Our dealers keep asking for a 3D printer that eats plastic granules instead of filament. Their customers are small workshops and colleges who print big parts and can't pay filament prices. Build volume is 500 x 500 x 400 mm, and the finished part can weigh 25 kg. I want 0.7 kg of plastic an hour, head and bed moves at 200 mm/s, melt up to 420 °C, and a print surface that gets to 120 °C within a quarter of an hour. It takes ordinary granules of 2 to 5 mm and holds at least 3 litres of them. It should measure its own print surface. Customers change plastics often, so they must be able to empty it and clean the melting parts with hand tools, without stripping the machine.

It stands indoors, on 230 V from a normal socket through a standard IEC lead, and may draw 1450 W. Keep it under 850 mm wide, 1500 mm deep and 1600 mm high, counting everything that moves, and under 50 kg so two people can carry it. If the controller fails, nothing may overheat.

We'll build 300 a year. Dealers need to sell it below €6,000, so it can't cost us more than about €2,500 with labour. We're machine builders with two fitters, which leaves roughly ten hours a machine. Any tooling has to pay for itself within two years.

The designer's answer:

**What moves, and what should stay still**

1. **The bed moves front to back, and a fixed portal carries the rest.** The bed weighs about 9 kg, or 34 kg with the largest part. A moving portal would carry about 18 kg high above its guides and couldn't be braced to the base. A cube frame with a sinking bed needs a second overhead axis and more frame, which would add cost. The price of a moving bed is depth: handle to drag chain, it sweeps about 1,330 mm.

2. **The uprights are braced.** They are 40 x 20 profiles, 788 mm tall, with the thin side fore and aft. Even if they were solid, 10 N at the top would bend the pair by 10 × 788³ / (3 × 69,000 × 53,300) = 0.44 mm. An 18 mm aluminium brace behind each one removes most of that bending.

3. **The hopper rises with the beam.** On the head, hopper and granules would add about 4 kg and nearly halve its acceleration. Fixed to the top bar, its hose would have to absorb 400 mm of lift. Two folded covers and a bridge therefore carry it on the beam, and rollers on the top bar stop it leaning forward.

**Force for each axis**

4. **X and Y use belts.** A 2 mm lead screw would need 6,000 rpm at 200 mm/s. A 20-tooth pulley moves 40 mm a turn. Half the motors' holding torque is counted as usable.
   - X: 0.275 N m / 6.37 mm = 43 N, for a head of about 4.5 kg.
   - Y: 0.6 N m / 6.37 mm = 94 N, or 2.8 m/s² with 34 kg, before friction. The bed reaches 200 mm/s in about 7 mm.
   - Both run on profile rails, because the head hangs 58 mm in front of its rail seats and the bed carries 25 kg.

5. **Z uses two 8 mm screws of 2 mm lead.** At 30% efficiency each gives 2π × 0.275 × 0.3 / 0.002 = 259 N. The beam, head and full hopper weigh about 145 N. The shallow thread holds them without power. V wheels run in the uprights' own slots, which saves two more ground rails. Each side homes on its own sensor, so homing squares the beam.

**Melting granules of up to 5 mm**

6. **The screw is 18 mm.** Its feed channel is 5.5 mm deep, so a 5 mm granule fits and the core is 7 mm. At 9 N m the core sees 16 × 9,000 / (π × 7³) = 134 N/mm². A 16 mm screw with the same channel would have a 5 mm core and 367 N/mm², doubled at stall. The motor alone holds 1.9 N m, so a 10:1 gearbox drives the screw.

7. **Melt pressure ends in the drive housing.** At 100 bar the screw pushes up with 10 × 254 = 2.5 kN. A 51101 thrust bearing rated at 10.4 kN takes it, not the gearbox's bearings.

8. **A thin waist holds heat back from the throat.** It is 20 mm outside and 18 mm inside. With 300 K across 15 mm it leaks about 30 W; the full 25 mm barrel would leak about four times that. Hoop stress is 10 × 18 / 2 = 90 N/mm². Fins and a fan cool the feed block above. How warm the throat gets must still be worked out, since softened granules would stick there.

9. **The granules' way is at least 25 mm across up to the liner**, five of the largest side by side, against bridging. A sliding gate in the chute's floor drains the hopper. Barrel and screw draw out downward while the drive stays in place.

**A hot bed that carries 25 kg**

10. **The bed has a 1000 W mat on mains.** At 24 V it would need 42 A. Plate, magnet and sheet store about 4.8 kJ/K, so 100 K takes 8 minutes before losses.

11. **Four preloaded springs and four wheels level it.** Each spring is 6 mm short of its free length and pushes with 6 × 79,000 × 2.5⁴ / (8 × 11.5³ × 5) = 304 N. A 25 kg part wholly over one corner puts 245 N on that spring, and the plate's own share is 16 N, so the plate stays against its screws, unless levelling has let that corner up by more than 0.8 mm. A 13 mm spring of 2 mm wire would push with only 142 N, and the corner would sink. Two guide pins carry the bed's inertia, one in a hole and one in a slot, so the plate can grow.

12. **Two laser probes on the head map the sheet.** They sit 46 mm to the left and right of the nozzle, since the left one alone would miss the right-hand 45 mm. It takes its zero from an arm on the left upright; the right one takes its zero from the left one, on a part of the sheet that both reach. The bed's rail blocks are 95 mm apart: at 110 mm the bed would stop too soon for the probes to reach the front 14 mm.

**Heat, mains and moving leads**

13. **Overheating is stopped without the controller.** A comparator drops the barrel heaters' relay at 390 °C in the upper zone and 440 °C in the lower. The mat has its own 140 °C cut-out.

14. **Each moving lead has one path.** The bed's leads run in a drag chain of 64 mm radius. The beam's loom is tied to the left brace and hangs in a loop long enough for the lift. The head's loom hangs beside the 28 mm bore granule hose.

**How it is made at 300 a year**

- *Frame:* sawn 6063 profile. One cross member pattern serves all four places.
- *Covers, hopper, mounts, tray:* laser-cut, bent DC01 steel with bend reliefs, powder-coated. No tool to pay off.
- *Bed plate, carriage, beam plate:* laser-cut 5052, which is light. The carriage's edges are then bent up.
- *Bearing blocks, drive housing, feed block:* milled 6061. The feed block's bore is cut in one setting, since it lines up liner and barrel.
- *Nose, screen case, tensioners:* moulded ABS with 1° draft. Levelling wheels are moulded in glass-filled nylon and feet in rubber, 1,200 of each a year.
- *Chute, ducts, clamps, small brackets:* PA12 printed from powder, with no tool to pay off. The chute's and ducts' inner passages would need costly slides in a mould.
- *Screw, barrel, liner, nozzle:* turned, hardened, then ground where they fit or seal.
- *Bought:* motors, gearbox, rails, belts, lead screws, wheels, heaters, fans, supply, touch panel, stop button, chain and hose.

**Order of assembly**

1. Bolt up the base; fit inlet, switch, feet and deck.
2. Add the Y frame, rails, cross shaft, motor and belts.
3. Fit the stop button. Wire the electronics tray beside its bay, then screw it on from below; fit the screen.
4. Fit the carriage, heated plate and drag chain.
5. Stand the uprights with their Z motors and lower stops.
6. Build the beam aside and lower it over the uprights.
7. Fit the top bar, lead screws and braces.
8. Build the extruder aside, hang it on two dowels and bolt it; close the shroud.
9. Add covers, bridge, hopper, hose and head loom.

*To clean the screw:* with the barrel hot and shroud and jacket off, slacken the sleeve's lower set screw, undo the barrel flange and draw both down.

**Check against the brief**

- Build volume: met. Travel is 501 x 532 x 400 mm, but X has only 0.5 mm spare at each end, and Z 0.5 mm at the top.
- 25 kg part: not shown yet. If central, it puts 61 N on each corner, against its spring's 304 N, but how far the 5 mm plate sags between its four corners must be worked out before release. Over one corner, to be tested. The springs hold that corner up, but the wheels turn about twice as hard as they would with 142 N. How far the 3 mm carriage bends under that corner is still to be tested.
- 200 mm/s: to be tested. The sums count on half the motors' holding torque at 300 rpm.
- 0.7 kg/h: to be tested. At 200 mm/s and 1.2 g/cm³ it needs a bead of 0.81 mm².
- 420 °C melt, and bed at 120 °C in 15 minutes: to be tested.
- Hopper: met, about 3.9 litres with its funnel.
- Granules of 2 to 5 mm: to be tested.
- Measuring the print surface: met in reach. Together the probes cover 296 mm to each side of the middle, and 251 mm to the front, where 250 mm are needed. Whether the right one stays cool enough is to be tested: its air has already passed the fins, and its shield's scoop, a mirror image of the left one's, turns some of that air up and away from it.
- Emptying and cleaning with hand tools: met. The gate must be held open by hand, and the few granules below it leave through the screw. Barrel and screw come out hot enough to burn, so gloves rated for that heat must come with the machine; they aren't among its parts yet.
- Size: met, about 765 wide, 1,330 deep and 1,400 mm high with all travel.
- Mass: met, 42 kg.
- 230 V, IEC lead: met.
- 1450 W: to be tested. The mat takes 1000 W and the 24 V side about 400 W plus the supply's losses. Only 50 W is left for those, so the supply must reach 400 / 450 = 89% and the mat mustn't exceed its rating. Otherwise the controller must hold the mat back while the barrel heats, which isn't in the design yet.
- No overheating if the controller fails: to be tested.
- €2,500, and tooling paid back in two years: not costed. Sheet, profile, V wheels and open-loop motors serve them. A priced parts list is needed, and each mould's price against its saving over 600 machines.
- Ten hours of labour: to be tested. Units built aside serve it.

Trade-offs for you to decide, not agreed yet: without encoders, a lost step goes unnoticed. The open frame lets draughts reach the part.

Two risks remain open: the moving bed can trap a hand, and the hot nozzle and bed can be touched. The mains switch sits low on the side, too far out of sight to be the only way to stop it. A latching stop button therefore stands just behind the screen, its case 49 mm clear of the bed's path, and cuts both poles of the mains. It helps only once a hand is caught, so a guard that keeps hands out of the bed's path and off the hot parts must be added; the model has none.

design.py (build123d, millimetres) builds the pieces and their assembly, and ends with product, the parts list, where each made piece names the folder of its shop programs. Its other words: bodies: what moves as one, the first standing still; joins: how the copies of a body hold; joints: a tree, each at 0 in the pose drawn; stops: copies that meet at the end of a range; loops: pins that close a linkage; couples: gears, screws, belts and cables; cables: drawn only; order: each copy with the way it comes from, and how far; show: about six seconds of the product at work; carries: the load of its use; yearly: how many are made in a year; spec: the ratings, loads, sizes and flows of such a product; drives: what moves each axis; tools: tool points with their payload. Part 1 of 5:

FILE: design.py
"""Pellet-fed Cartesian printer with a moving bed, 500 x 500 x 400 mm.

Sizes are in the machine's frame: X to the operator's right, Y to the rear, Z up, zero on the floor between the uprights."""

import math
from collections import defaultdict
from contextlib import contextmanager

from build123d import *


UP, DOWN, RIGHT, LEFT, REAR, FRONT = (0, 0, 1), (0, 0, -1), (1, 0, 0), (-1, 0, 0), (0, 1, 0), (0, -1, 0)
SIDES = (1, -1)
CUT = Mode.SUBTRACT
STANDING = (Align.CENTER, Align.CENTER, Align.MIN)

# Screws
PITCH = {3: 0.5, 4: 0.7, 5: 0.8, 6: 1, 8: 1.25}
CLEAR = {3: 3.4, 4: 4.5, 5: 5.5}
PILOT, TAPPING_CLEAR, SKIN_PILOT = 2.3, 3.2, 5.3  # holes for 2.9 mm tapping screws
CLINCH = {3: 4.2, 4: 5.4}  # holes for self-clinching nuts
WASHER_T = {3: 0.5, 4: 0.8, 5: 1}
STANDOFF_D, BUSH_D, CORNER_R, LEAD_IN = 4.2, 9, 3.5, 0.5
WIDTH_688, SHOULDER_688 = 5, 13
SEAT_688, PIN_SEAT, PIN_SLIP = 15.99, 4.98, 5.02  # a light press for a 688 bearing, which stands on a shoulder; a press and a slip fit for a dowel of 5
SMALL_PILOT, SMALL_CLEAR = 1.7, 2.5  # holes for 2.2 mm tapping screws

# Mouldings
DRAFT = 1  # degrees on the sides that leave the mould
WALL, BOSS_D = 2.5, 5.8

# Profiles of the 20 series with 6 mm slots
CELL, CORE_D, LIP, SLOT_DEPTH, SKIN = 20, 4.2, 1.8, 6.1, 2.5
END_THREAD, HEAD_SINK_D, HEAD_SINK = 14, 9, 6.3

# Base
BASE_X, BASE_FRONT, BASE_REAR, FOOT_H, BASE_TOP = 300, -424, 276, 20, 80
BASE_MID, SIDE_X, INNER_X, CROSS_Z = (FOOT_H + BASE_TOP) / 2, BASE_X - CELL / 2, BASE_X - CELL, BASE_TOP - CELL / 2
FRONT_CROSS, MID_CROSS, MOTOR_CROSS, REAR_CROSS = BASE_FRONT + CELL, -31, 176, BASE_REAR - CELL
SIDE_SCREWS = [y + s * CELL / 2 for y in (FRONT_CROSS, MID_CROSS, REAR_CROSS) for s in SIDES]
FOOT_X, FOOT_YS, FOOT_SIZE, FOOT_FLOOR = 281, (-386, 245), (38, 34), 4
INLET_Y, INLET_CUT, INLET_SCREWS = -84, (27.5, 32), (-20, 20)
SWITCH_Y, SWITCH_CUT, SWITCH_PLATE = -155, (19.2, 13), (46, 40, 1.5)
SWITCH_SCREWS = [(y, z) for y in (-16, 16) for z in (-17, 17)]
POWER_WINDOWS = [(INLET_Y, 29, 33.5), (SWITCH_Y, 26, 22)]  # place, width, height
SCREEN_CABLE_Y = -320
HALT_Y, HALT_X, HALT_SIZE, HALT_BOLTS, HALT_SCREWS = -264, 38, (68, 53), (-18, 18), [(-20, 20), (20, -20)]  # the stop button, beside the right member
HALT_CABLES = (-193, -207)  # where its cables pass through the member: to it, and back
DECK_T, DECK_REAR, BROW_Y, CHIN_Y, CHIN_Z, CHEEK_Y = 1.5, -12, -438, -458.5, 22, -416
DECK_TOP = BASE_TOP + DECK_T
DECK_SCREWS = [(s * SIDE_X, y) for s in SIDES for y in (-410, -286, -171, -60)] + [(s * 196, FRONT_CROSS - CELL / 2) for s in SIDES]
CHEEK_SCREWS = [(BASE_FRONT + 4, BASE_MID + z) for z in (-CELL, CELL)]
FASCIA_OUT = Vector(0, CHIN_Z - DECK_TOP, BROW_Y - CHIN_Y).normalized()
NOSE_CORNERS, NOSE_ROOF = [(94, -484, 21), (174, -460, 28), (163, -447, 87), (117.5, -456, 98)], 15
NOSE_SCREWS = [Vector(x, CHIN_Y, CHIN_Z) + Vector(0, BROW_Y - CHIN_Y, DECK_TOP - CHIN_Z) * f for x in (-80, 80) for f in (0.25, 0.65)]

# Electronics bay under the deck
TRAY_T, TRAY_X, TRAY_FRONT, TRAY_REAR, TRAY_WALL = 1.2, 298, -366, -54, 58
TRAY_SCREWS = [(s * SIDE_X, y) for s in SIDES for y in (-350, -215, -70)]
SUPPLY_AT, SUPPLY_SIZE = (60, -290), (225, 124, 35)
SUPPLY_SCREWS = [(x, y) for x in (-75, 75) for y in (-25, 25)]
RELAY_AT, RELAY_SCREWS = (130, -140), (-23.8, 23.8)
DRIVER_AT, DRIVER_SIZE, DRIVER_FOOT, DRIVER_SCREWS = (45, -165), (75.5, 118, 34), 3, (-56, 56)
EARTH_AT, BAY_CLIP = (225, -85), (-150, -82)
DECK_EARTH, FRAME_EARTH_Y, TAG_T, TAG_L, SPRING_WASHER_T, NUT_M4_H = (130, -75), -122, 0.8, 16, 0.9, 3.2
DECK_TAGS, TRAY_TAGS = ([0], [40, 90]), ([180, 240, 300],)  # the angles of the ring tags under each nut
BOARD_AT, BOARD_SIZE, BOARD_T, BOARD_LIFT = (-110, -165), (170, 100), 1.6, 8
BOARD_SCREWS = [(x, y) for x in (-80, 0, 80) for y in (-45, 45)]
CONTROL_PLUGS = {"J1": (58, -40), "J2": (-52, 38), "J3": (-14, 34), "J4": (3, 34), "J5": (20, 34), "J6": (36, 34), "J7": (50, 34), "J8": (63, 34),
                 "J9": (77, 12), "J10": (77, 25), "J11": (77, -3), "J12": (61, 23), "J13": (22, -42), "J14": (77, -30)}
BAY_FAN_AT, FAN_PITCH = (-60, 26), {40: 32, 25: 20}
GROMMET_XS, GROMMET_Z, GROMMET_HOLE, GLAND_X, GLAND_HOLE = (-228, -150, 200, -255), 16, 16, -196, 16.2
LOOM_D, HEAD_LOOM_D, BED_CABLE_D, LEAD_D, CLIP_WALL, TIE_W = 9.5, 7, 7, 2.4, 1.3, 4.8

# Screen
SCREEN_AT, SCREEN_TILT, SCREEN_SIZE, SCREEN_BACK = (343.5, -383, 98), 25, (79, 130, 17), 3
GLASS = (62, 104)
SCREEN_WALL = 2.2
SCREEN_SCREWS = [(x, y) for x in (-32.5, 32.5) for y in (-58, 58)]
SCREEN_PORTS = [(15, 14, 6.5), (42, 14, 6.5)]  # place along the side, width, height
SHELF_T, SHELF_SCREWS, SHELF_BOLTS = 2.5, [(0, -25), (0, 25)], (-378, -348)
SCREEN_HOLE_Y = 52

# Y axis
Y_RAIL_X, Y_RAIL_PITCH, Y_RAIL_HOLES = 130, 60, 12
Y_MID, Y_LENGTH = (BASE_FRONT + BASE_REAR) / 2, BASE_REAR - BASE_FRONT
Y_FRAME_Z, Y_FRAME_TOP = DECK_TOP + CELL / 2, DECK_TOP + CELL
FRONT_TIE = BASE_FRONT + CELL / 2
TIE_SCREWS = (FRONT_TIE, REAR_CROSS - CELL / 2, REAR_CROSS + CELL / 2)
Y_FRAME_BOLTS = (FRONT_CROSS + CELL / 2, MID_CROSS - CELL / 2, MOTOR_CROSS + CELL / 2, REAR_CROSS + CELL / 2)
Y_BLOCKS, Y_BLOCK_H, Y_BLOCK_L, Y_BLOCK_PITCH = (-49, 46), 28, 61.4, 26
Y_BELT_X, Y_BELT_Z, Y_IDLER = 66, Y_FRAME_TOP + 13, -402
Y_BEARING_X, Y_SHAFT_D, Y_SHAFT_L, Y_DRIVE_X, FLAT_W, FLAT_DEPTH = 59, 8, 160, 27, 5, 0.5
BLOCK_SIZE, BLOCK_WALL, BLOCK_SCREW = (24, 36, 2 * (Y_BELT_Z - Y_FRAME_TOP)), 8, 17
Y_MOTOR_X, Y_MOTOR_DROP, Y_MOTOR_REACH, Y_MOUNT_T = 10, 16.5, 130, 3
Y_MOTOR_Y, Y_MOTOR_Z = REAR_CROSS - math.sqrt(Y_MOTOR_REACH**2 - Y_MOTOR_DROP**2), Y_BELT_Z - Y_MOTOR_DROP
STOP_L, STOP_T, STOP_EDGE, STOP_SCREWS, Y_STOP_X = 27, 3, 7, (5, 14.5), 94
Y_STOP_NOSE = CELL / 2 - STOP_EDGE + STOP_T
Y_SENSOR_X, SENSOR_H, SENSOR_PAD = 96, 7.5, 3
Y_RAIL, X_RAIL = (15, 11, 4, 7.5, 5.3), (10, 12.6, 3, 6, 4.5)  # height, waist, screw, counterbore and its depth

# Belts of 2 mm pitch, 10 wide, on pulleys of 20 teeth
BELT_PITCH, BELT_W, BELT_BACK, BELT_LAND, BELT_TOOTH, TEETH = 2, 10, 0.38, 0.25, 0.7, 20
PITCH_R = TEETH * BELT_PITCH / (2 * math.pi)
BELT_RATIO = 360 / (TEETH * BELT_PITCH)  # degrees a millimetre
PULLEY_HUB, PULLEY_FACE, PULLEY_D = 6.5, 11, 16
PULLEY_MID = PULLEY_HUB + 1 + PULLEY_FACE / 2
YOKE, YOKE_SLOT, YOKE_NOSE, YOKE_FLOOR, YOKE_REACH, TENSIONER_END = (22, 18), 15, 7, 10, 19, 28
Y_MOUTH, EAR_T, WELL_FLOOR = -14, 4.4, 3
X_TENSIONER = (-14, 14.5, 323.5)  # back, front, and where it leaves the beam
FOOT_T = 5  # under the screws of brackets that stand on a slot

# Bed
BED_Y, BED_SIZE, BED_T, BED_Z = -170, (510, 520), 5, 156.5
MAGNET_T, SHEET_T, HEATER_T, FOAM_T, HEATER_SIZE = 1.5, 0.5, 1.5, 8, (500, 480)
CARRIAGE_Z, CARRIAGE_T, CARRIAGE_SIZE = Y_FRAME_TOP + Y_BLOCK_H, 3, (436, 410)
LEVEL_SCREWS, LEVEL_SINK = [(x, y) for x in (-191, 191) for y in (-177, 177)], 9
LEVEL_WHEEL = (30, 8, -13)  # radius, height of the rim, and its underside
LIP_X, LIP_Y, HANDLE_Z, HANDLE_T, LIP_SCREWS = 135, -257, 13, 2, (-100, -45, 45, 100)
LIP_SCREW_Z = 21
Y_CLAMP_SCREWS, Y_KEEPERS = (-14, 14), [(-BELT_W / 2 - 0.5, y, -5.5) for y in (-10, 10)]
SPRING_D, SPRING_WIRE, SPRING_COILS, SPRING_FREE = 14, 2.5, 5, 30
SPRING_FITTED = BED_Z - CARRIAGE_Z - CARRIAGE_T
GUIDE_PINS, GUIDE_BORE, GUIDE_SLOT = [(45, 0), (-175, 0)], 10, (14, 10.1)
GUIDE_PIN_D, GUIDE_PIN_L, GUIDE_LEAD, GUIDE_THREAD = 9.95, 32, 1, 9
CUTOUT_AT, BED_EARTHS, CARRIAGE_EARTH = (-160, 220), [(-160, 248), (-85, 250)], (-165, 190)
THERMISTOR_AT, THERMISTOR_D, THERMISTOR_T = (-100, 90), 8, 3
MAT_HOLES, MAT_HOLE_D = [*LEVEL_SCREWS, *GUIDE_PINS, THERMISTOR_AT], SPRING_D + 5
TERMINAL_BOX, TERMINAL_ROOM = ((-212, -124), (200, 258), (-12, 0)), ((-203, -133), (203, 255), (-10, 0))
TERMINAL_SCREWS, TERMINAL_NOTCH, TERMINAL_STEP = [(x, 249) for x in (-207.5, -128.5)], 10, (HEATER_SIZE[1] / 2 + 0.5, HEATER_T + 0.1)

# Drag chain
CHAIN_X, CHAIN_START, CHAIN_PITCH, CHAIN_W, CHAIN_H = -196, (308, 30), 25, 30, 18
CHAIN_LOWER, CHAIN_BEND, CHAIN_UPPER = 5, 8, 12
CHAIN_LINKS = CHAIN_LOWER + CHAIN_BEND + CHAIN_UPPER
CHAIN_END = (CHAIN_START[0] + (CHAIN_LOWER - CHAIN_UPPER) * CHAIN_PITCH, CHAIN_START[1] + CHAIN_PITCH / math.sin(math.pi / CHAIN_BEND / 2))
CHAIN_BED_SCREWS = [(x, -20) for x in (-9, 9)]
ANCHOR_WAY_Z, BED_HORN_Y, BASE_HORN_Y, HORN_D, HORN_L, HORN_TIE = 150.5, -28, BASE_REAR - CHAIN_START[0], 5, 10, 4

# Portal and Z axis
POST_X, POST_TOP = BASE_X - CELL, 868
BAR_X, BAR_Z = POST_X - CELL, POST_TOP - CELL
FOOT_PLATE_T, FOOT_PLATE_UP, FOOT_PLATE_BACK = 3, (100, 120), (29, 49)
Z_SCREW_X, Z_SCREW_Y, Z_LEAD = 276.5, 34, 2
Z_MOTOR_Z, Z_MOUNT_T, Z_MOUNT_BOLT = 144.5, 1.5, 13
Z_THRUST_Z, Z_THRUST_H = Z_MOTOR_Z + 2, 4  # F5-12 thrust bearing on the motor's pilot
COUPLING_Z, COUPLING_D, COUPLING_L, COUPLING_BORES, COUPLING_SCREWS = Z_THRUST_Z + Z_THRUST_H, 19, 28.5, (5, 8), (9.5, 23.5)
Z_SCREW_FOOT = Z_MOTOR_Z + 24.5
ARM_Z, ARM_BOLT_Z = POST_TOP - CELL / 2, -20
BRACE_TOP, BRACE_FOOT, BRACE_D, BRACE_L, BRACE_START = (58, ARM_Z), (268, BASE_MID), 18, 772, 37
EYE_W, EYE_L, EYE_THREAD, BRACE_THREAD = 6, 50, 11, 26
GUIDE_X, GUIDE_SCREWS, GUIDE_H, ROLLER_X = 241, (-9, 10), 11, 263
TARGET_X, TARGET_Z, TARGET_SCREWS = -270, 159, (6, 20)
Z_SENSOR_X, Z_SENSOR_Z, LOOM_TIES = POST_X - CELL / 2, 199.5, (230, 470)  # the ties lie along the left brace

# Beam: zero on its front face, midway between the rails
BEAM_AT, BEAM_T, BEAM_TOP, BEAM_BOTTOM = (0, -21, 288.5), 5, 66.5, -73.5
X_RAIL_Z, X_RAIL_MID, X_RAIL_L, X_RAIL_PITCH, X_RAIL_HOLES = 47.5, -13, 630, 40, 16
X_RAIL_XS = [X_RAIL_MID + (k - (X_RAIL_HOLES - 1) / 2) * X_RAIL_PITCH for k in range(X_RAIL_HOLES)]
STIFFENER_XS, STIFFENER_L = [X_RAIL_XS[k] for k in (2, 6, 10, 14)], 510
X_BLOCK_H, X_BLOCK_PITCH = 16, 25
WINDOW_MID, WINDOW_PITCH, WINDOW_Z, VENT_Z, STAR_X, STAR_R = -5.5, 120, -6.5, 24.5, 207, 14.5
WHEEL_D, WHEEL_W, WHEEL_OFF, ECCENTRIC = 24, 11, 9.9, 0.8
WHEELS = [(BASE_X + WHEEL_OFF, 34.5), (BASE_X + WHEEL_OFF, -60.5), (BAR_X - WHEEL_OFF, -11.5)]
WHEEL_Y = -BEAM_AT[1]
SPACER_D, SPACER_BORE, SPACER_L = 8, 5.2, WHEEL_Y - BEAM_T - WHEEL_W / 2
WHEEL_PLATE_Y, WHEEL_PLATE_T, SHELF_Z, WHEEL_PLATE_FOOT = 2 * WHEEL_Y - BEAM_T, 3, 48, -72
NUT_SCREWS, NUT_FLANGE = (-8, 8), 3.5
X_MOTOR_X, X_IDLER_X, X_BELT_Y, X_BELT_Z = -358, 340, -10.5, 1
X_STOP, X_STOP_SCREWS = 304.5, [(314, -32), (314, 20)]
X_COVER_T, X_COVER_SCREWS = 1.5, [(-356, -27), (-356, 29)]
JUNCTION_AT, JUNCTION_SIZE, JUNCTION_SCREWS = (-358.5, 56), (41, 11, 36), [(-15.5, -13), (15.5, 13)]
X_SENSOR_AT, SPARE_SCREWS, SPARE_HOLES = (-16.5, -13, -21), [(x, -65) for x in (-323, -286, -267, -251, 251, 300)], [(-322, 61), (305, 61)]
X_SENSOR_HOLE, SOCKET_CUT, SOCKET_SCREWS, SOCKET_FLANGE = -329.5, (22, 14), (-15.5, 15.5), 2
JUNCTION_WAYS, CABLE_GRIP = [(-1.2, HEAD_LOOM_D), (3.5, LEAD_D)], 0.3  # place and diameter of the head's loom and the level sensor's lead

# Hopper frame, which rises with the beam: heights from the beam's zero
COVER_T, COVER_IN, COVER_OUT, COVER_TOP, COVER_DEPTH = 2, 262, 310, 655, 28
COVER_SCREWS = [(272, 60), (286, 22)]
BRIDGE_SCREWS = [(297, 644), (279, 622)]
LOUVRE_TOP, SIDE_LOUVRE_TOP, LOUVRE_STEP, LOUVRE_GROUP, LOUVRE_W = 594, 498, 12, 50, 3.5
CLIP_X, CLIP_ZS, CLIP_REACH, BRIDGE_CLIP = -300, (148, 348, 548), 14, (-172, 622)
BRIDGE_Y, BRIDGE_BOTTOM, BRIDGE_CROWN = BEAM_T + COVER_T, 613, 671
HOPPER_T, HOPPER_X, HOPPER_Y, HOPPER_H, MOUTH, TAPER = 1.2, 97.5, 63.5, 135, 25, 59.5
KNEE_Z = 573
HOPPER_SCREWS = [(x, z) for x in (-70, 70) for z in (52, 84)]
WINDOW_SIZE, WINDOW_T, WINDOW_UP, LEVEL_SENSOR = (30, 111), 2, 60, (-35, 24)
FLANGE_W, FLANGE_T, OUTLET_T = 68, 3, 7
FLANGE_SCREWS, FLANGE_SINK = [(x, y) for x in (-29.5, 29.5) for y in (-29.5, 29.5)], (6.2, 3.2)
OUTLET_END, OUTLET_TILT, SPIGOT_D, SPIGOT_L, HOSE_D = (0, -21, -47), 22, 28, 26, 31
BARB_D, BARB_L, SPIGOT_BORE = 29, 6, 26  # for a hose of 28 bore; five of the largest granules pass side by side

# Head: zero at the nozzle's tip
HEAD_AT = (22, -79, 164)
HEAD_BACK, HEAD_PLATE_T, HEAD_PLATE_X, HEAD_SINKS = 30, 12, 54, (6.5, 5.5)
HEAD_RAILS = [BEAM_AT[2] - HEAD_AT[2] + s * X_RAIL_Z for s in SIDES]
X_CLAMP_SCREWS = [(x, 110) for x in (-12, 12)]
HOUSING_Z, HOUSING_TOP, HOUSING_X, HOUSING_FRONT = 186, 236, 30, -27.5
HOUSING_BOLTS, HOUSING_THREAD = [(x, 202) for x in (-13, 13)], 10
HOUSING_PINS, HOUSING_PIN_L, HOUSING_PIN_DEPTH = [(x, 192) for x in (-16, 16)], 18, 8
PILOT_DEPTH, SLEEVE_ROOM, SHANK_HOLE, NOTCH_H = 4, (30, 31), 18, 13
LINER_Z, LINER_D, LINER_FLANGE, LINER_PLAY, LINER_WINDOW, LINER_WINDOW_R = 130.5, 25, (30, 3), 0.02, (142, 181), 1
LINER_SCREW_Z, LINER_DIMPLE, REGISTER_DEPTH = 182, (4.2, 1.5), LINER_FLANGE[1] + 0.2
COLLAR_Z, COLLAR_D, COLLAR_T = HOUSING_Z + LINER_FLANGE[1] + 0.5, 25, 2.5
THRUST_Z, THRUST_D, THRUST_H, THRUST_WASHER_T, RACE_ROOM = COLLAR_Z + COLLAR_T, 26, 9, 2.7, 27  # thrust bearing 51101
THRUST_SEAT, RACE_DEPTH = (THRUST_D, THRUST_Z + THRUST_H - HOUSING_Z), THRUST_Z + THRUST_H - THRUST_WASHER_T + 0.2 - HOUSING_Z
KEY_WINDOW, KEY_WINDOW_AT = (22, 25), (3, 217.5)
SIDE_COVER, SIDE_COVER_SCREWS = ((-30, 29.5), (148.5, 198)), [(y, 192) for y in (-12, 12)]
HEAD_CLIP, HEAD_CLIP_THREAD, HEAD_GROMMET = (-HOUSING_X, -14, 230), 5, (49, 2)
NEMA17, NEMA23 = 31, 47.14  # hole squares of the motor faces
SMALL_MOTOR_L, Y_MOTOR_L, E_MOTOR_L = 48, 56, 76
GEARBOX_H, GEARBOX_SHAFT, GEARBOX_PILOT, GEARBOX_KEYHOLE, GEARBOX_RING, GEAR_RATIO = 73, 20, 40, 55.5, 56, 10
BORE, SCREW_D, SHANK_D, KEY = 18, 17.85, 12, (4, 4, 12)
LEAD, FLIGHT_W, FEED_D, METER_D, TIP_D = 16, 2.5, 7, 14.4, 1.2
FLIGHT_TOP, FEED_END, METER_START, FLIGHT_END, SCREW_TIP, SHANK_TOP = 173, 70, 44, 32, 28.5, 215.5
SHANK_FIT, SHANK_LEAD, RELIEF_W, RELIEF_R, DRIVE_Z, DRIVE_AF, DRIVE_FIT, KEYWAY_TOP = 11.98, 1.5, 8, 2, 205, 10, 9.9, 7.8
SLEEVE_Z, SLEEVE_D, SLEEVE_L, SLEEVE_BORE, SLEEVE_SCREWS = 206, 24, 26, 16.5, (5, 18)
FEED_Z, FEED_FRONT, FEED_REAR, FEED_X, FEED_EAR = 122, -18, 28, 19, 8
THROAT_X, THROAT_Z, THROAT_FLOOR, FIN_ROOT, FIN_GAP, FIN_PITCH, FINS = 16, 139, -2, 17, 4.5, 7, 8
BARREL_Z, BARREL_D, BARREL_FLANGE, NECK_L, RIM_T, BORE_END, BARREL_THREAD = 14, 25, 44, 8, 6, 28.5, 9
WAIST_Z, WAIST_D, WAIST_R = 101, 20, 1
BARREL_SCREWS = [(x, y) for x in (-12.5, 12.5) for y in (-12.5, 12.5)]
HEATER_ZS, HEATER_L, HEATER_TURN = (18, 60), 40, Rot(0, 0, -110)  # the bare lugs look to the rear, between the probes' shields
NOZZLE_AF, NOZZLE_BORE, NOZZLE_THREAD, NOZZLE_RELIEF, MELT_WAY, NOZZLE_CONE = 12, 1, 12, (6.2, 2.5), (3, 2.6), [(1.2, 0), (7.2, 6)]
SHROUD_T, SHROUD_X, SHROUD_FRONT, SHROUD_Z, SHROUD_KNEE, SHROUD_CHIN = 1.2, 69, -31.4, 7.5, 36.5, 52
SHOULDER, SHROUD_TOP, SHROUD_STEP = 148, 233.5, -28
SHROUD_SCREWS, SHROUD_SCREW_Y = [(1, 51), (1, 80), (1, 151), (-1, 51), (-1, 80)], 15.5
THROAT_FAN, THROAT_FAN_X = (4, 124), -53
FAN_T, PART_FAN_Y, PART_FAN_HOLE = 10, -2, 2.8
DUCT_WALL, DUCT_BOSS, DUCT_ROOF, DUCT_MOUTH = 1.5, 5.5, [(50.5, 42.5), (43, 39), (36, 22.5)], [(25.5, 13), (31, SHROUD_Z)]
PROBE_X, PROBE_DEPTH, PROBE_SCREWS, BACK_SCREWS = -46, 15.2, (66, 84), [(-42, 136), (44, 136)]
SHIELD_T, SHIELD_X, SHIELD_FRONT, SHIELD_ZS, SCOOP, SHIELD_SCREWS = 1, -33, -6, (42, 108), (-17, 0, 9), [(-26, z) for z in (66, 100)]
HEAD_BOARD_AT, HEAD_BOARD_SIZE, HEAD_BOARD_SCREWS = (49, 187), (33, 84), [(0, -37), (0, 37)]
HEAD_PLUGS = {"J1": (0, 25), "J2": (-8, 6), "J3": (8, 6), "J4": (0, -6), "J5": (-10, -16), "J6": (0, -16), "J7": (10, -16), "J8": (0, -26)}
CHUTE_X, CHUTE_FRONT, CHUTE_KNEE, CHUTE_SCREWS = 21, -64, 197, [(x, z) for x in (-25, 25) for z in (168, 226)]
INLET_AT, INLET_TILT = (0, -47.5, 233), 10
WAY_W, WAY_GAP, CHUTE_WALL, CHUTE_PLAY, CHUTE_LIFT = 28, 25.5, 1.5, 0.5, 18.5  # the granules' way is over five of the largest across
DRAIN_AT, GRIP_D, GRIP_BORE, GRIP_L, GRIP_FLOOR = (0, -50, 183), 22, 15, 13, 5
GATE_T, GATE_W, GATE_PLAY, GATE_TAB, GATE_TRAVEL = 1.5, 32, 0.4, 13, 34
GATE_TIP, GATE_LAP, GATE_EAR, GATE_SCREW_X = -23, 3, (3, 4), 17.6  # along the slope from the grip; each ear's width and length
GATE_SLOT, GATE_SCREW_Y = GATE_T + 2 * GATE_PLAY, GATE_TIP + GATE_EAR[1] + GATE_TRAVEL + 1.1
GATE_MAGNET, MAGNET_SIZE = (0, CHUTE_FRONT, 203), (8, 2)

X_RANGE = (HEAD_PLATE_X - X_STOP - HEAD_AT[0], X_STOP - HEAD_PLATE_X - HEAD_AT[0])
Y_RANGE = (BASE_FRONT + Y_STOP_NOSE + Y_BLOCK_L / 2 - BED_Y - Y_BLOCKS[0], BASE_REAR - Y_STOP_NOSE - Y_BLOCK_L / 2 - BED_Y - Y_BLOCKS[1])
Z_RANGE = (-0.3, 400)


# Features. Each works on the part or sketch that is being built.

def front_plane(y):
    return Plane.XZ.offset(-y)


def side_plane(x):
    return Plane.YZ.offset(x)


def top_plane(z):
    return Plane.XY.offset(z)


def square(pitch, u=0, v=0):
    return [(u + a * pitch / 2, v + b * pitch / 2) for a in SIDES for b in SIDES]


def spots(points, way):
    return [Plane(p, z_dir=way).location for p in points]


def block(xs, ys, zs, mode=Mode.ADD):
    with Locations(tuple(sum(span) / 2 for span in (xs, ys, zs))):
        Box(*(abs(b - a) for a, b in (xs, ys, zs)), mode=mode)


def rods(points, way, d, length, mode=Mode.ADD):
    with Locations(*spots(points, way)):
        Cylinder(d / 2, length, align=STANDING, mode=mode)


def holes(points, way, d, depth):
    rods(points, way, d, depth, CUT)


def tapped(points, way, m, depth):
    """Blind threads, drilled three pitches deeper."""
    holes(points, way, m, depth)
    holes(points, way, m - PITCH[m], depth + 3 * PITCH[m])


def seat(point, way, d, depth):
    """A bore with a lead-in."""
    holes([point], way, d, depth)
    with Locations(*spots([point], way)):
        Cone(d / 2 + LEAD_IN, d / 2, LEAD_IN, align=STANDING, mode=CUT)


def circles(points, d, mode=CUT):
    with Locations(*points):
        Circle(d / 2, mode=mode)


def outline(points, r=0):
    with BuildSketch() as shape:
        Polygon(*points, align=None)
        if r:
            fillet(shape.vertices(), r)
    return shape.sketch


def both_sides(points):
    return [*points, *[(-x, y) for x, y in reversed(points)]]


def prism(plane, shape, depth, mode=Mode.ADD):
    extrude(plane * shape, amount=abs(depth), dir=plane.z_dir * math.copysign(1, depth), mode=mode)


def drafted(plane, shape, depth, mode=Mode.ADD, draft=DRAFT):
    """A prism that narrows as it leaves its plane."""
    for face in (plane * shape).faces():
        add(Solid.extrude_taper(face, plane.z_dir * depth, draft), mode=mode)


def pins(points, way, d, length, mode=Mode.ADD):
    """Bosses or cored holes of diameter d at their points, which narrow along way."""
    with Locations(*spots(points, way)):
        Cone(d / 2, d / 2 - length * math.tan(math.radians(DRAFT * 0.6)), length, align=STANDING, mode=mode)


def oblong(xs, ys, r=0):
    return outline([(xs[0], ys[0]), (xs[1], ys[0]), (xs[1], ys[1]), (xs[0], ys[1])], r)


def turned(points, mode=Mode.ADD, rounded=(), r=0):
    """A profile of (radius, z) turned about Z; the corners in rounded get the radius r."""
    with BuildSketch(Plane.XZ) as profile:
        Polygon(*points, align=None)
        for corner in rounded:
            fillet(profile.vertices().sort_by_distance(corner)[0], r)
    revolve(profile.sketch, Axis.Z, mode=mode)


def spigot(start, way, length):
    """With two barbs, over which the granule hose is pushed."""
    rods([start], way, SPIGOT_D, length)
    with Locations(*spots([Vector(start) + way * (length - k * BARB_L) for k in (1, 3)], way)):
        Cone(BARB_D / 2, SPIGOT_D / 2, BARB_L, align=STANDING)


def slab(corners, thickness):
    return Solid.extrude(Face(Wire.make_polygon(corners)), thickness)


def flange(a, b, inward, along, leg, t, trim=(0, 0), ends=None, r=None):
    """An edge flange on the outer mould line a-b of a sheet of thickness t.

    inward lies in the sheet and along in the new leg, both away from the line. leg is its outside length, or its corners.
    trim is the relief at each end of the bend, and ends is how far the leg itself stops short of a and b.
    """
    a, b, inward, along, r = Vector(a), Vector(b), Vector(inward).normalized(), Vector(along).normalized(), r or t
    run = (b - a).normalized()
    into_sheet, into_leg = (along - inward * along.dot(inward)).normalized(), (inward - along * along.dot(inward)).normalized()
    setback = (r + t) / math.tan(math.radians(inward.get_angle(along)) / 2)
    start, end = a + run * trim[0], b - run * trim[1]
    for p, q, depth in ((a, b, setback), (a, start, setback + 0.6 * t), (end, b, setback + 0.6 * t)):
        if (q - p).length > 0.01:
            add(slab([p - inward * t, q - inward * t, q + inward * depth, p + inward * depth], into_sheet * t), mode=CUT)
    centre, middle = start + inward * setback + into_sheet * (r + t), (into_sheet + into_leg).normalized()
    inner, outer = ([centre - n * radius for n in (into_sheet, middle, into_leg)] for radius in (r, r + t))
    bend = Wire([Edge.make_three_point_arc(*inner), Edge.make_line(inner[2], outer[2]), Edge.make_three_point_arc(*outer),
                 Edge.make_line(inner[0], outer[0])])
    if not isinstance(leg, list):
        p, q = (a + run * ends[0], b - run * ends[1]) if ends else (start, end)
        leg = [p, q, q + along * leg, p + along * leg]
    add([Solid.extrude(Face(bend), end - start), slab(leg, into_leg * t).split(Plane(a + along * setback, z_dir=along))])


def grille(d):
    """Two rings of curved slots round a centre hole."""
    with BuildSketch() as slots:
        for outer, inner in ((0.5, 0.38), (0.3, 0.18)):
            Circle(outer * d)
            Circle(inner * d, mode=CUT)
        for angle in (45, -45):
            Rectangle(d + 2, 1.8, rotation=angle, mode=CUT)
        Circle(0.09 * d)
    return slots.sketch


def left_hand(right):
    with BuildPart() as part:
        add(right)
        mirror(about=Plane.YZ, mode=Mode.REPLACE)
    return part.part


# Profiles

def section(cells, open_slots, vee=False):
    """A profile that is cells x 20 along x. open_slots: the ends "left" and "right", and (cell, 1 or -1) on the long faces; the rest have a smooth skin."""
    room = [(5.5, LIP), (5.5, 3.45), (2.85, SLOT_DEPTH)]
    centres = [(k - (cells - 1) / 2) * CELL for k in range(cells)]
    faces = [("right", centres[-1], 90), ("left", centres[0], -90), *[((k, s), x, 90 + 90 * s) for k, x in enumerate(centres) for s in SIDES]]
    with BuildSketch() as shape:
        RectangleRounded(cells * CELL, CELL, 1)
        for name, x, angle in faces:
            mouth = [(4.6, 0), (3.1, 1.5), (3.1, LIP)] if vee and name in ("left", "right") else [(3.1, 0), (3.1, LIP)]
            half = mouth + room if name in open_slots else [(5.5, SKIN), *room[1:]]
            with Locations(Pos(x, 0) * Rot(0, 0, angle) * Pos(0, -CELL / 2)):
                add(outline(both_sides(half)), mode=CUT)
        for x in centres[:-1]:
            with Locations((x + CELL / 2, 0)):
                add(outline(both_sides([(2.7, -8), (2.7, -6.2), (6.1, -2.8), (6.1, 2.8), (2.7, 6.2), (2.7, 8)])), mode=CUT)
        circles([(x, 0) for x in centres], CORE_D)
    return shape.sketch


def section_20():
    return section(1, ["left", "right", (0, -1)])


def section_40():
    return section(2, ["left", "right", (0, 1), (1, 1)], vee=True)


def section_60():
    return section(3, ["left", "right", (1, 1), (0, -1), (1, -1), (2, -1)])


def counterbored(points, way, length):
    """For M5 screws across a profile: the head sinks to the core."""
    holes(points, way, CLEAR[5], length)
    holes(points, way, HEAD_SINK_D, HEAD_SINK)


def tapped_ends(half_length, cores):
    for s in SIDES:
        holes([(s * half_length, y, z) for y, z in cores], (-s, 0, 0), 5, END_THREAD)


# Base

def side_member():
    with BuildPart() as part:
        prism(Plane((0, BASE_FRONT, 0), x_dir=UP, z_dir=REAR), section_60(), Y_LENGTH)
        counterbored([(CELL / 2, y, CELL) for y in SIDE_SCREWS], LEFT, CELL)
        holes([(CELL / 2, y, CELL) for y in FOOT_PLATE_BACK], LEFT, CLEAR[5], CELL)
        counterbored([(0, 0, -1.5 * CELL)], UP, 3 * CELL)
        holes([(CELL / 2, y, z - BASE_MID) for y, z in CHEEK_SCREWS], LEFT, PILOT, SKIN_PILOT)
    return part.part


def make_left_member():
    return left_hand(side_member())


def make_right_member():
    with BuildPart() as part:
        add(side_member())
        with BuildSketch(side_plane(CELL / 2)):
            for y, width, height in POWER_WINDOWS:
                with Locations((y, 0)):
                    RectangleRounded(width, height, CORNER_R)
        extrude(amount=-CELL, mode=CUT)
        holes([(CELL / 2, SWITCH_Y + y, z) for y, z in SWITCH_SCREWS], LEFT, PILOT, SKIN_PILOT)
        holes([(CELL / 2, y, 0) for y in (SCREEN_CABLE_Y, *HALT_CABLES)], LEFT, BUSH_D, CELL)
    return part.part


def make_cross_member():
    """One piece for all four places; the Y beams are bolted through its one row of holes."""
    with BuildPart() as part:
        prism(side_plane(-INNER_X), section_40(), 2 * INNER_X)
        tapped_ends(INNER_X, [(s * CELL / 2, 0) for s in SIDES])
        counterbored([(s * Y_RAIL_X, CELL / 2, -CELL / 2) for s in SIDES], UP, CELL)
    return part.part


def make_foot():
    lean = 2 * FOOT_H * math.tan(math.radians(2))
    with BuildPart() as part:
        for z, less in ((0, lean), (FOOT_H, 0)):
            with BuildSketch(top_plane(z)):
                RectangleRounded(FOOT_SIZE[0] - less, FOOT_SIZE[1] - less, 3)
        loft()
        for x, w in ((SIDE_X - FOOT_X, 12), (-7, 15)):  # cored from below
            for z, less in ((0, 0), (FOOT_H - FOOT_FLOOR, 1)):
                with BuildSketch(top_plane(z)):
                    with Locations((x, 0)):
                        RectangleRounded(w - less, 24 - less, 2)
            loft(mode=CUT)
        holes([(SIDE_X - FOOT_X, 0, 0)], UP, CLEAR[5], FOOT_H)
    return part.part


def make_deck():
    """Deck and sloping fascia in one sheet, with a cheek at each end."""
    x, down = BASE_X + DECK_T, Vector(0, CHIN_Y - BROW_Y, CHIN_Z - DECK_TOP)
    with BuildPart() as part:
        with BuildSketch(top_plane(BASE_TOP)):
            with Locations((0, (BROW_Y + DECK_REAR) / 2)):
                Rectangle(2 * BASE_X - 1, DECK_REAR - BROW_Y)
            circles(DECK_SCREWS, CLEAR[4])
            circles([DECK_EARTH], 4)
            circles([(s * Y_RAIL_X, y) for s in SIDES for y in Y_FRAME_BOLTS[:2]], CLEAR[5])
        extrude(amount=DECK_T)
        left, right = Vector(-x, BROW_Y, DECK_TOP), Vector(x, BROW_Y, DECK_TOP)
        flange(left, right, REAR, down, down.length, DECK_T, trim=(4, 4), ends=(0, 0))
        for s, top in ((1, right), (-1, left)):
            cheek = [top + down * 0.04, top + down, (s * x, CHEEK_Y, CHIN_Z), (s * x, CHEEK_Y, BASE_TOP - 1)]
            flange(top, top + down, (-s, 0, 0), -FASCIA_OUT, cheek, DECK_T, trim=(4, 0))
            holes([(s * x, y, z) for y, z in CHEEK_SCREWS], (-s, 0, 0), TAPPING_CLEAR, DECK_T)
        holes(NOSE_SCREWS, -FASCIA_OUT, TAPPING_CLEAR, DECK_T)
    return part.part


def fascia_plane():
    return Plane((0, CHIN_Y, CHIN_Z), x_dir=RIGHT, z_dir=FASCIA_OUT)


def nose_body(wall):
    """The nose's outside, or its hollow, which is open to the rear and below."""
    low, low_out, high_out, high = map(Vector, NOSE_CORNERS)
    corners = [(x, z) for x, _, z in NOSE_CORNERS]
    with BuildPart() as body:
        with BuildSketch(front_plane(BASE_FRONT - 1 + wall)):
            add(outline(both_sides([(low_out.X + 5, 0), *corners[1:]] if wall else corners)))
            if wall:
                offset(amount=-wall, kind=Kind.INTERSECTION)
        extrude(amount=70)
        roof = Vector(REAR).rotate(Axis.X, -NOSE_ROOF)
        for along, across in ((high - low, Vector(RIGHT)), (high - low, low_out - low), (roof, Vector(RIGHT)), (roof, high_out - high)):
            normal = along.cross(across).normalized()
            point = high + normal * wall
            for s in SIDES:
                split(bisect_by=Plane((s * point.X, point.Y, point.Z), z_dir=(s * normal.X, normal.Y, normal.Z)))
    return body.part


def nose_gate():
    """On the land along the nose's lower edge, in the fascia's frame."""
    return fascia_plane().to_local_coords(Vector(0, *NOSE_CORNERS[0][1:])) + Vector(0, 1, 0)


def make_nose():
    """Zero on the fascia, along whose normal it leaves the mould."""
    with BuildPart() as part:
        add(nose_body(0))
        with BuildPart(mode=CUT) as hollow:  # its corners are rounded with half the wall
            add(nose_body(WALL))
            fillet([edge for edge in hollow.edges() if edge.center().Y < BASE_FRONT and edge.center().Z > 2 * WALL], WALL / 2)
        with BuildPart():
            pins([p + FASCIA_OUT * 30 for p in NOSE_SCREWS], -FASCIA_OUT, BOSS_D + 0.6, 30)
            add(nose_body(WALL / 2), mode=Mode.INTERSECT)
        pins(NOSE_SCREWS, FASCIA_OUT, PILOT + 0.2, 19, CUT)
        below = (CHIN_Y + (CHIN_Y - BROW_Y) * 0.2, CHIN_Z + (CHIN_Z - DECK_TOP) * 0.2)
        prism(side_plane(-BASE_X), outline([below, (0, below[1]), (0, DECK_TOP), (BROW_Y, DECK_TOP)]), 2 * BASE_X, CUT)
        split(bisect_by=Plane(fascia_plane().from_local_coords(nose_gate()), z_dir=fascia_plane().y_dir))
    with BuildPart() as nose, Locations(fascia_plane().location.inverse()):
        add(part.part)
    return nose.part


def make_switch_plate():
    with BuildPart() as part:
        with BuildSketch():
            RectangleRounded(*SWITCH_PLATE[:2], 2)
            Rectangle(*SWITCH_CUT, mode=CUT)
            circles(SWITCH_SCREWS, TAPPING_CLEAR)
        extrude(amount=SWITCH_PLATE[2])
    return part.part


def make_stop_bracket():
    """A shelf for the stop button's case, with a leg on the side member. Zero on the member, in the shelf's top face."""
    half = HALT_SIZE[0] / 2
    with BuildPart() as part:
        with BuildSketch():
            add(oblong((0, HALT_X + half), (-half, half)))
            circles([(HALT_X + x, y) for x, y in HALT_SCREWS], CLEAR[4])
        extrude(amount=-SHELF_T)
        flange((0, -half, 0), (0, half, 0), RIGHT, DOWN, BASE_TOP - BASE_MID + 10, SHELF_T)
        holes([(0, y, BASE_MID - BASE_TOP) for y in HALT_BOLTS], RIGHT, CLEAR[4], SHELF_T)
    return part.part


def relay_screws():
    return [(RELAY_AT[0] + x, RELAY_AT[1]) for x in RELAY_SCREWS]


def driver_screws():
    return [(DRIVER_AT[0], DRIVER_AT[1] + y) for y in DRIVER_SCREWS]


def make_tray():
    """Its floor's top face is z = 0. Air comes in at the front slots and leaves by the fan in the rear wall."""
    with BuildPart() as part:
        with BuildSketch():
            add(outline(both_sides([(INNER_X - 0.5, TRAY_FRONT), (INNER_X - 0.5, TRAY_FRONT + 4), (TRAY_X, TRAY_FRONT + 4), (TRAY_X, TRAY_REAR - 4),
                                    (INNER_X - 0.5, TRAY_REAR - 4), (INNER_X - 0.5, TRAY_REAR)])))
            circles(TRAY_SCREWS + [(SUPPLY_AT[0] + x, SUPPLY_AT[1] + y) for x, y in SUPPLY_SCREWS] + relay_screws() + driver_screws(), CLEAR[4])
            circles([(BOARD_AT[0] + x, BOARD_AT[1] + y) for x, y in BOARD_SCREWS], STANDOFF_D)
            circles([EARTH_AT], 4)
            circles([BAY_CLIP], CLEAR[3])
            with Locations((-160, -290)):
                with GridLocations(12, 50, 12, 2):
                    SlotOverall(40, 4, rotation=90, mode=CUT)
        extrude(amount=-TRAY_T)
        for y, inward in ((TRAY_FRONT, REAR), (TRAY_REAR, FRONT)):
            flange((0.5 - INNER_X, y, -TRAY_T), (INNER_X - 0.5, y, -TRAY_T), inward, UP, TRAY_WALL, TRAY_T)
        with BuildSketch(front_plane(TRAY_REAR)):
            circles([(x, GROMMET_Z) for x in GROMMET_XS], GROMMET_HOLE, Mode.ADD)
            circles([(GLAND_X, GROMMET_Z)], GLAND_HOLE, Mode.ADD)
            with Locations((GROMMET_XS[0], GROMMET_Z)):  # the loom is laid in from above, with its plugs on
                Rectangle(LOOM_D + 0.5, TRAY_WALL, align=(Align.CENTER, Align.MIN))
            circles(square(FAN_PITCH[40], *BAY_FAN_AT), CLEAR[3], Mode.ADD)
            with Locations(BAY_FAN_AT):
                add(grille(36))
        extrude(amount=TRAY_T, mode=CUT)
    return part.part


def board(size, screws):
    with BuildPart() as part:
        with BuildSketch():
            RectangleRounded(*size, 2)
            circles(screws, 3.2)
        extrude(amount=BOARD_T)
    return part.part


def make_control_board():
    return board(BOARD_SIZE, BOARD_SCREWS)


def make_head_board():
    return board(HEAD_BOARD_SIZE, HEAD_BOARD_SCREWS)


# Screen: zero in the middle of its face

def make_screen_case():
    w, l, h = SCREEN_SIZE
    with BuildPart() as part:
        drafted(top_plane(-h), oblong((-w / 2, w / 2), (-l / 2, l / 2), 2), h)
        chamfer(part.edges().group_by(Axis.Z)[-1], 0.8)
        with BuildPart(mode=CUT) as hollow:  # its corners are rounded with half the wall
            a, b = w / 2 - SCREEN_WALL, l / 2 - SCREEN_WALL
            drafted(top_plane(-h), oblong((-a, a), (-b, b)), h - WALL)
            fillet(hollow.edges().filter_by(lambda edge: edge.center().Z > 1 - h), SCREEN_WALL / 2)
        pins([(x, y, -WALL) for x, y in SCREEN_SCREWS], DOWN, BOSS_D + 0.3, h - WALL)
        pins([(x, y, -h) for x, y in SCREEN_SCREWS], UP, PILOT + 0.1, h - WALL, CUT)
        with BuildSketch():
            Rectangle(GLASS[0] + 0.6, GLASS[1] + 0.6)
        extrude(amount=-WALL, mode=CUT)
        for y, wide, high in SCREEN_PORTS:
            block((w / 2 - 3, w / 2), (y - wide / 2, y + wide / 2), (-7.5 - high, -7.5), CUT)
    return part.part


def make_screen_back():
    with BuildPart() as part:
        with BuildSketch():
            RectangleRounded(*SCREEN_SIZE[:2], 2)
            circles(SCREEN_SCREWS, TAPPING_CLEAR)
            circles([(0, SCREEN_HOLE_Y)], 9)
        extrude(amount=-SCREEN_BACK)
        pins([(x, y, 0) for x, y in SHELF_SCREWS], UP, BOSS_D + 0.2, 8.5)
        pins([(x, y, 8.5) for x, y in SHELF_SCREWS], DOWN, PILOT + 0.1, 8.5 + SCREEN_BACK, CUT)
    return part.part


def screen_place():
    return Pos(SCREEN_AT) * Rot(SCREEN_TILT, 0, 0)


def shelf_place():
    return screen_place() * Pos(0, 0, -SCREEN_SIZE[2] - SCREEN_BACK)


def make_screen_bracket():
    """A shelf under the screen, with a leg on the side member."""
    x, half = BASE_X - SCREEN_AT[0], 38

    def on_member(y, z):
        return (shelf_place().inverse() * Pos(BASE_X, y, z)).position

    with BuildPart() as part:
        with BuildSketch():
            add(outline([(x, -half), (24, -half), (24, half), (x, half)]))
            circles(SHELF_SCREWS, TAPPING_CLEAR)
        extrude(amount=-SHELF_T)
        leg = [(x, -half, 0), (x, half, 0), on_member(SHELF_BOLTS[1] + 16, BASE_MID - 10), on_member(SHELF_BOLTS[0] - 22, BASE_MID - 10)]
        flange((x, -half, 0), (x, half, 0), RIGHT, DOWN, leg, SHELF_T)
        holes([on_member(y, BASE_MID) for y in SHELF_BOLTS], RIGHT, CLEAR[4], SHELF_T)
    return part.part


# Y axis

def make_y_beam():
    with BuildPart() as part:
        prism(Plane((0, -Y_LENGTH / 2, 0), x_dir=UP, z_dir=REAR), section_20(), Y_LENGTH)
        counterbored([(CELL / 2, y - Y_MID, 0) for y in TIE_SCREWS], LEFT, CELL)
    return part.part


def make_front_tie():
    half = Y_RAIL_X - CELL / 2
    with BuildPart() as part:
        prism(Plane((-half, 0, 0), x_dir=UP, z_dir=RIGHT), section_20(), 2 * half)
        tapped_ends(half, [(0, 0)])
    return part.part


def make_rear_tie():
    half = Y_RAIL_X - CELL / 2
    with BuildPart() as part:
        prism(side_plane(-half), section_40(), 2 * half)
        tapped_ends(half, [(s * CELL / 2, 0) for s in SIDES])
    return part.part


def make_pad():
    """As thick as the deck: it carries the Y beams on the rear cross members."""
    with BuildPart() as part:
        with BuildSketch():
            RectangleRounded(CELL, CELL - 2, 2)
            Circle(CLEAR[5] / 2, mode=CUT)
        extrude(amount=DECK_T)
    return part.part


def make_bearing_block():
    """Zero on the tie, under the shaft, in the outer face. Seat for a 688 bearing."""
    (length, width, height), wall = BLOCK_SIZE, BLOCK_WALL
    with BuildPart() as part:
        block((-wall, 0), (-width / 2, width / 2), (0, height))
        block((-length, 0), (-width / 2, width / 2), (0, FOOT_T))
        seat((0, 0, height / 2), LEFT, SEAT_688, WIDTH_688)
        holes([(0, 0, height / 2)], LEFT, SHOULDER_688, wall)
        holes([(-BLOCK_SCREW, s * CELL / 2, FOOT_T) for s in SIDES], DOWN, CLEAR[4], FOOT_T)
    return part.part


def y_pulley_hubs():
    """Where each pulley's hub ends on the cross shaft, and the way that the pulley points from there."""
    return [(Y_BELT_X + PULLEY_MID, -1), (-Y_BELT_X - PULLEY_MID, 1), (Y_DRIVE_X - PULLEY_MID, 1)]

def make_cross_shaft():
    with BuildPart() as part:
        rods([(-Y_SHAFT_L / 2, 0, 0)], RIGHT, Y_SHAFT_D, Y_SHAFT_L)
        chamfer(part.edges().filter_by(GeomType.CIRCLE), LEAD_IN)
        for x, way in y_pulley_hubs():  # flats for the set screws
            middle = x + way * PULLEY_HUB / 2
            block((middle - FLAT_W / 2, middle + FLAT_W / 2), (Y_SHAFT_D / 2 - FLAT_DEPTH, Y_SHAFT_D), (-Y_SHAFT_D, Y_SHAFT_D), CUT)
    return part.part


def make_y_motor_mount():
    """Zero on the cross member, in the motor's face. Its slots tension the short belt."""
    y, z, t = Y_MOTOR_Y - MOTOR_CROSS, Y_MOTOR_Z - BASE_TOP, Y_MOUNT_T
    with BuildPart() as part:
        with BuildSketch(side_plane(0)):
            add(outline([(y - 30, z - 29), (-CELL - 1, z - 29), (-CELL - 1, 0), (CELL - 1, 0), (CELL - 1, 20), (y + 32, z + 29), (y - 30, z + 29)]))
            circles([(y, z)], 38.4)
            circles(square(NEMA23, y, z), CLEAR[4])
        extrude(amount=t)
        flange((t, -CELL - 1, 0), (t, CELL - 1, 0), UP, LEFT, 28, t, trim=(t, 0))
        with BuildSketch():
            with Locations(*[(-15, s * CELL / 2) for s in SIDES]):
                SlotOverall(8, CLEAR[4], rotation=90)
        extrude(amount=t, mode=CUT)
    return part.part


def make_end_stop():
    """Angle 20 x 20 x 3, zero at its heel. Its standing leg meets a rail block of the bed, a lead nut or a wheel plate."""
    with BuildPart() as part:
        prism(side_plane(0), outline([(0, 0), (CELL, 0), (CELL, STOP_T), (STOP_T, STOP_T), (STOP_T, CELL), (0, CELL)]), STOP_L)
        holes([(x, STOP_EDGE, 0) for x in STOP_SCREWS], UP, CLEAR[4], STOP_T)
    return part.part


# Belt tensioners: zero on the idler's axis, which is Z; the knob is toward +X

def make_yoke():
    with BuildPart() as part:
        block((-YOKE_NOSE, YOKE_REACH), (-YOKE[1] / 2, YOKE[1] / 2), (-YOKE[0] / 2, YOKE[0] / 2))
        block((-YOKE_NOSE, YOKE_FLOOR), (-YOKE[1], YOKE[1]), (-YOKE_SLOT / 2, YOKE_SLOT / 2), CUT)
        seat((0, 0, YOKE[0] / 2), DOWN, PIN_SEAT, YOKE[0])
        holes([(YOKE_FLOOR, 0, 0)], RIGHT, 4, YOKE_REACH)
    return part.part


def tensioner_room(start):
    """For the yoke, with the hole for the knob's screw. It widens toward its mouth."""
    end, (deep, high) = TENSIONER_END - 3.5, (side / 2 + 0.2 for side in YOKE)
    drafted(side_plane(end).reverse(), oblong((-high, high), (-deep, deep), 0.3), end - start, CUT, -DRAFT * 0.6)
    holes([(0, 0, 0)], RIGHT, CLEAR[4], TENSIONER_END + 1)


def tensioner_section(half, low, high):
    """Across the belt: drafted sides and chamfered top corners."""
    top = half - (high - low) * math.tan(math.radians(DRAFT))
    return both_sides([(half, low), (top, high - 1.5), (top - 1.5, high)])


def make_y_tensioner():
    """It stands on the front tie with its -Y face."""
    half, ear = Y_BELT_Z - Y_FRAME_TOP, Y_IDLER - FRONT_TIE
    foot = Plane((0, -half, 0), x_dir=RIGHT, z_dir=REAR)
    with BuildPart() as part:
        prism(side_plane(Y_MOUTH), outline([(y, z) for z, y in tensioner_section(14.3, -half, half)]), TENSIONER_END - Y_MOUTH)
        drafted(foot, oblong((ear - 7, ear + 7), (-27, 27), 2), EAR_T)
        pins([(ear, EAR_T - half, s * 21) for s in SIDES], FRONT, CLEAR[4], EAR_T, CUT)
        tensioner_room(Y_MOUTH)
    return part.part


def make_x_tensioner():
    """With the right end stop of the head. It lies on the beam with its -Z face, from which it is cored out."""
    back, front, step = X_TENSIONER
    stop, end, seat_plane = X_STOP - X_IDLER_X, step - X_IDLER_X, top_plane(X_BELT_Y)
    screws = [(x - X_IDLER_X, z - X_BELT_Z) for x, z in X_STOP_SCREWS]
    with BuildPart() as part:
        drafted(seat_plane, oblong((stop - 1, end), (-42, 39.5)), front - X_BELT_Y)
        split(bisect_by=side_plane(stop))
        for ys in ((-40, -11.8), (11.8, 37.5)):
            drafted(seat_plane, oblong((stop + 2, end - 2), ys, 1), front - X_BELT_Y - WALL, CUT, DRAFT * 0.6)
        for x, y in screws:
            with Locations((x, y, X_BELT_Y)):
                Cone(5.3, 5.6, front - X_BELT_Y, align=STANDING)
            drafted(top_plane(front).reverse(), oblong((stop + 1, end - 1), (-y - 2.3, -y + 2.3)), front - X_BELT_Y, draft=DRAFT * 0.6)
        prism(side_plane(end - 1), outline(tensioner_section(16.5, X_BELT_Y, front)), 1)
        prism(side_plane(end), outline(tensioner_section(16.6, back, front)), TENSIONER_END + 1 - end)
        for s in SIDES:
            drafted(top_plane(back), oblong((end + 2, TENSIONER_END - 2), sorted((s * 11.5, s * 14.7))), front - back - 3, CUT, DRAFT * 0.6)
        tensioner_room(stop)
        holes([(TENSIONER_END, 0, 0)], RIGHT, 23, 1)
        drafted(seat_plane, oblong((stop - 1, stop + 11), (28, 38.45)), 3.2, CUT)  # over the head of a wheel's screw
        pins([(*p, front) for p in screws], DOWN, 8, front - X_BELT_Y - WELL_FLOOR, CUT)
        holes([(*p, X_BELT_Y) for p in screws], UP, CLEAR[4], WELL_FLOOR)
    return part.part


def belt_slit(length):
    """A belt along x with its pitch line on y = 0 and its teeth toward +y; the ribs between them grip it."""
    with BuildSketch() as slit:
        with Locations((0, -BELT_BACK - 0.05)):
            Rectangle(length, BELT_BACK + BELT_LAND + BELT_TOOTH + 0.15, align=(Align.CENTER, Align.MIN))
        with Locations((0, BELT_LAND + 0.1)):
            with GridLocations(BELT_PITCH, 1, int(length / BELT_PITCH) - 1, 1):
                Rectangle(0.8, 1, align=(Align.CENTER, Align.MIN), mode=CUT)
    return slit.sketch


# Bed: zero under its middle

def make_y_clamp():
    """It hangs under the carriage and takes both ends of a belt from the side, where two washers keep them in."""
    drop = CARRIAGE_Z - Y_BELT_Z - PITCH_R
    with BuildPart() as part:
        block((-BELT_W / 2 - 0.5, 17), (-20, 20), (-drop - 6, 0))
        prism(Plane((-BELT_W / 2 - 0.5, 0, -drop), x_dir=FRONT, z_dir=RIGHT), belt_slit(40), BELT_W + 1, CUT)
        holes([(11.5, y, 0) for y in Y_CLAMP_SCREWS], DOWN, PILOT, 12)
        holes(Y_KEEPERS, RIGHT, PILOT, 11)
    return part.part


def bed_block_screws():
    return [p for s in SIDES for y in Y_BLOCKS for p in square(Y_BLOCK_PITCH, s * Y_RAIL_X, y)]


def y_clamp_screws():
    return [(s * (Y_BELT_X + 11.5), y) for s in SIDES for y in Y_CLAMP_SCREWS]


def make_bed_carriage():
    (x, y), t, tail = (v / 2 for v in CARRIAGE_SIZE), CARRIAGE_T, CHAIN_END[0] - BED_Y
    with BuildPart() as part:
        with BuildSketch():
            Rectangle(*CARRIAGE_SIZE)
            add(outline(both_sides([(LIP_X, LIP_Y), (LIP_X, LIP_Y + 20), (LIP_X + 30, -y)])))
            with Locations((CHAIN_X, y)):
                Rectangle(CHAIN_W, tail - y - 10, align=(Align.CENTER, Align.MIN))
            with Locations((0, -130), (0, 125)):
                RectangleRounded(170, 100, 20, mode=CUT)
            circles([*bed_block_screws(), CARRIAGE_EARTH], CLEAR[4])
            circles(LEVEL_SCREWS, CLEAR[5])  # the plate grows by 0.7 toward the far screws
            circles(GUIDE_PINS[:1], GUIDE_BORE)
            with Locations(GUIDE_PINS[1]):
                SlotOverall(*GUIDE_SLOT, mode=CUT)
            circles(y_clamp_screws() + [(CHAIN_X + a, tail + b) for a, b in CHAIN_BED_SCREWS], TAPPING_CLEAR)
        extrude(amount=t)
        for s in SIDES:
            flange((s * x, -y, 0), (s * x, y, 0), (-s, 0, 0), UP, 16, t, r=4)
        flange((-LIP_X, LIP_Y, 0), (LIP_X, LIP_Y, 0), REAR, UP, 26, t, r=4)
        holes([(a, LIP_Y, LIP_SCREW_Z) for a in LIP_SCREWS], REAR, CLEAR[4], t)
    return part.part


def make_handle():
    """Zero on the carriage's front lip, at the grip's underside."""
    t = HANDLE_T
    with BuildPart() as part:
        with BuildSketch(front_plane(0)):
            add(outline(both_sides([(LIP_X, 0), (LIP_X, 13)])))
            circles([(x, LIP_SCREW_Z - HANDLE_Z) for x in LIP_SCREWS], CLEAR[4])
        extrude(amount=t)
        flange((-60, 0, 0), (60, 0, 0), UP, FRONT, 50, t, trim=(t, t))
        fillet(part.edges().filter_by(Axis.Z).group_by(Axis.Y)[0], 18)
        with BuildSketch():
            with Locations((0, -30)):
                SlotOverall(78, 20)
        extrude(amount=t, mode=CUT)
    return part.part


def bed_plate_screws():
    return LEVEL_SCREWS + GUIDE_PINS + BED_EARTHS


def make_bed_plate():
    with BuildPart() as part:
        with BuildSketch():
            RectangleRounded(*BED_SIZE, 4)
            circles(TERMINAL_SCREWS, 3)
        extrude(amount=BED_T)
        with Locations(*[(x, y, BED_T) for x, y in bed_plate_screws()]):
            CounterSinkHole(CLEAR[4] / 2, LEVEL_SINK / 2, counter_sink_angle=90)
    return part.part


def make_guide_pin():
    """Under the bed plate. It takes the bed's inertia into the carriage, and slides there while the bed is levelled."""
    r = GUIDE_PIN_D / 2
    with BuildPart() as part:
        turned([(0, 0), (r, 0), (r, GUIDE_LEAD - GUIDE_PIN_L), (r - GUIDE_LEAD, -GUIDE_PIN_L), (0, -GUIDE_PIN_L)])
        tapped([(0, 0, 0)], DOWN, 4, GUIDE_THREAD)
    return part.part
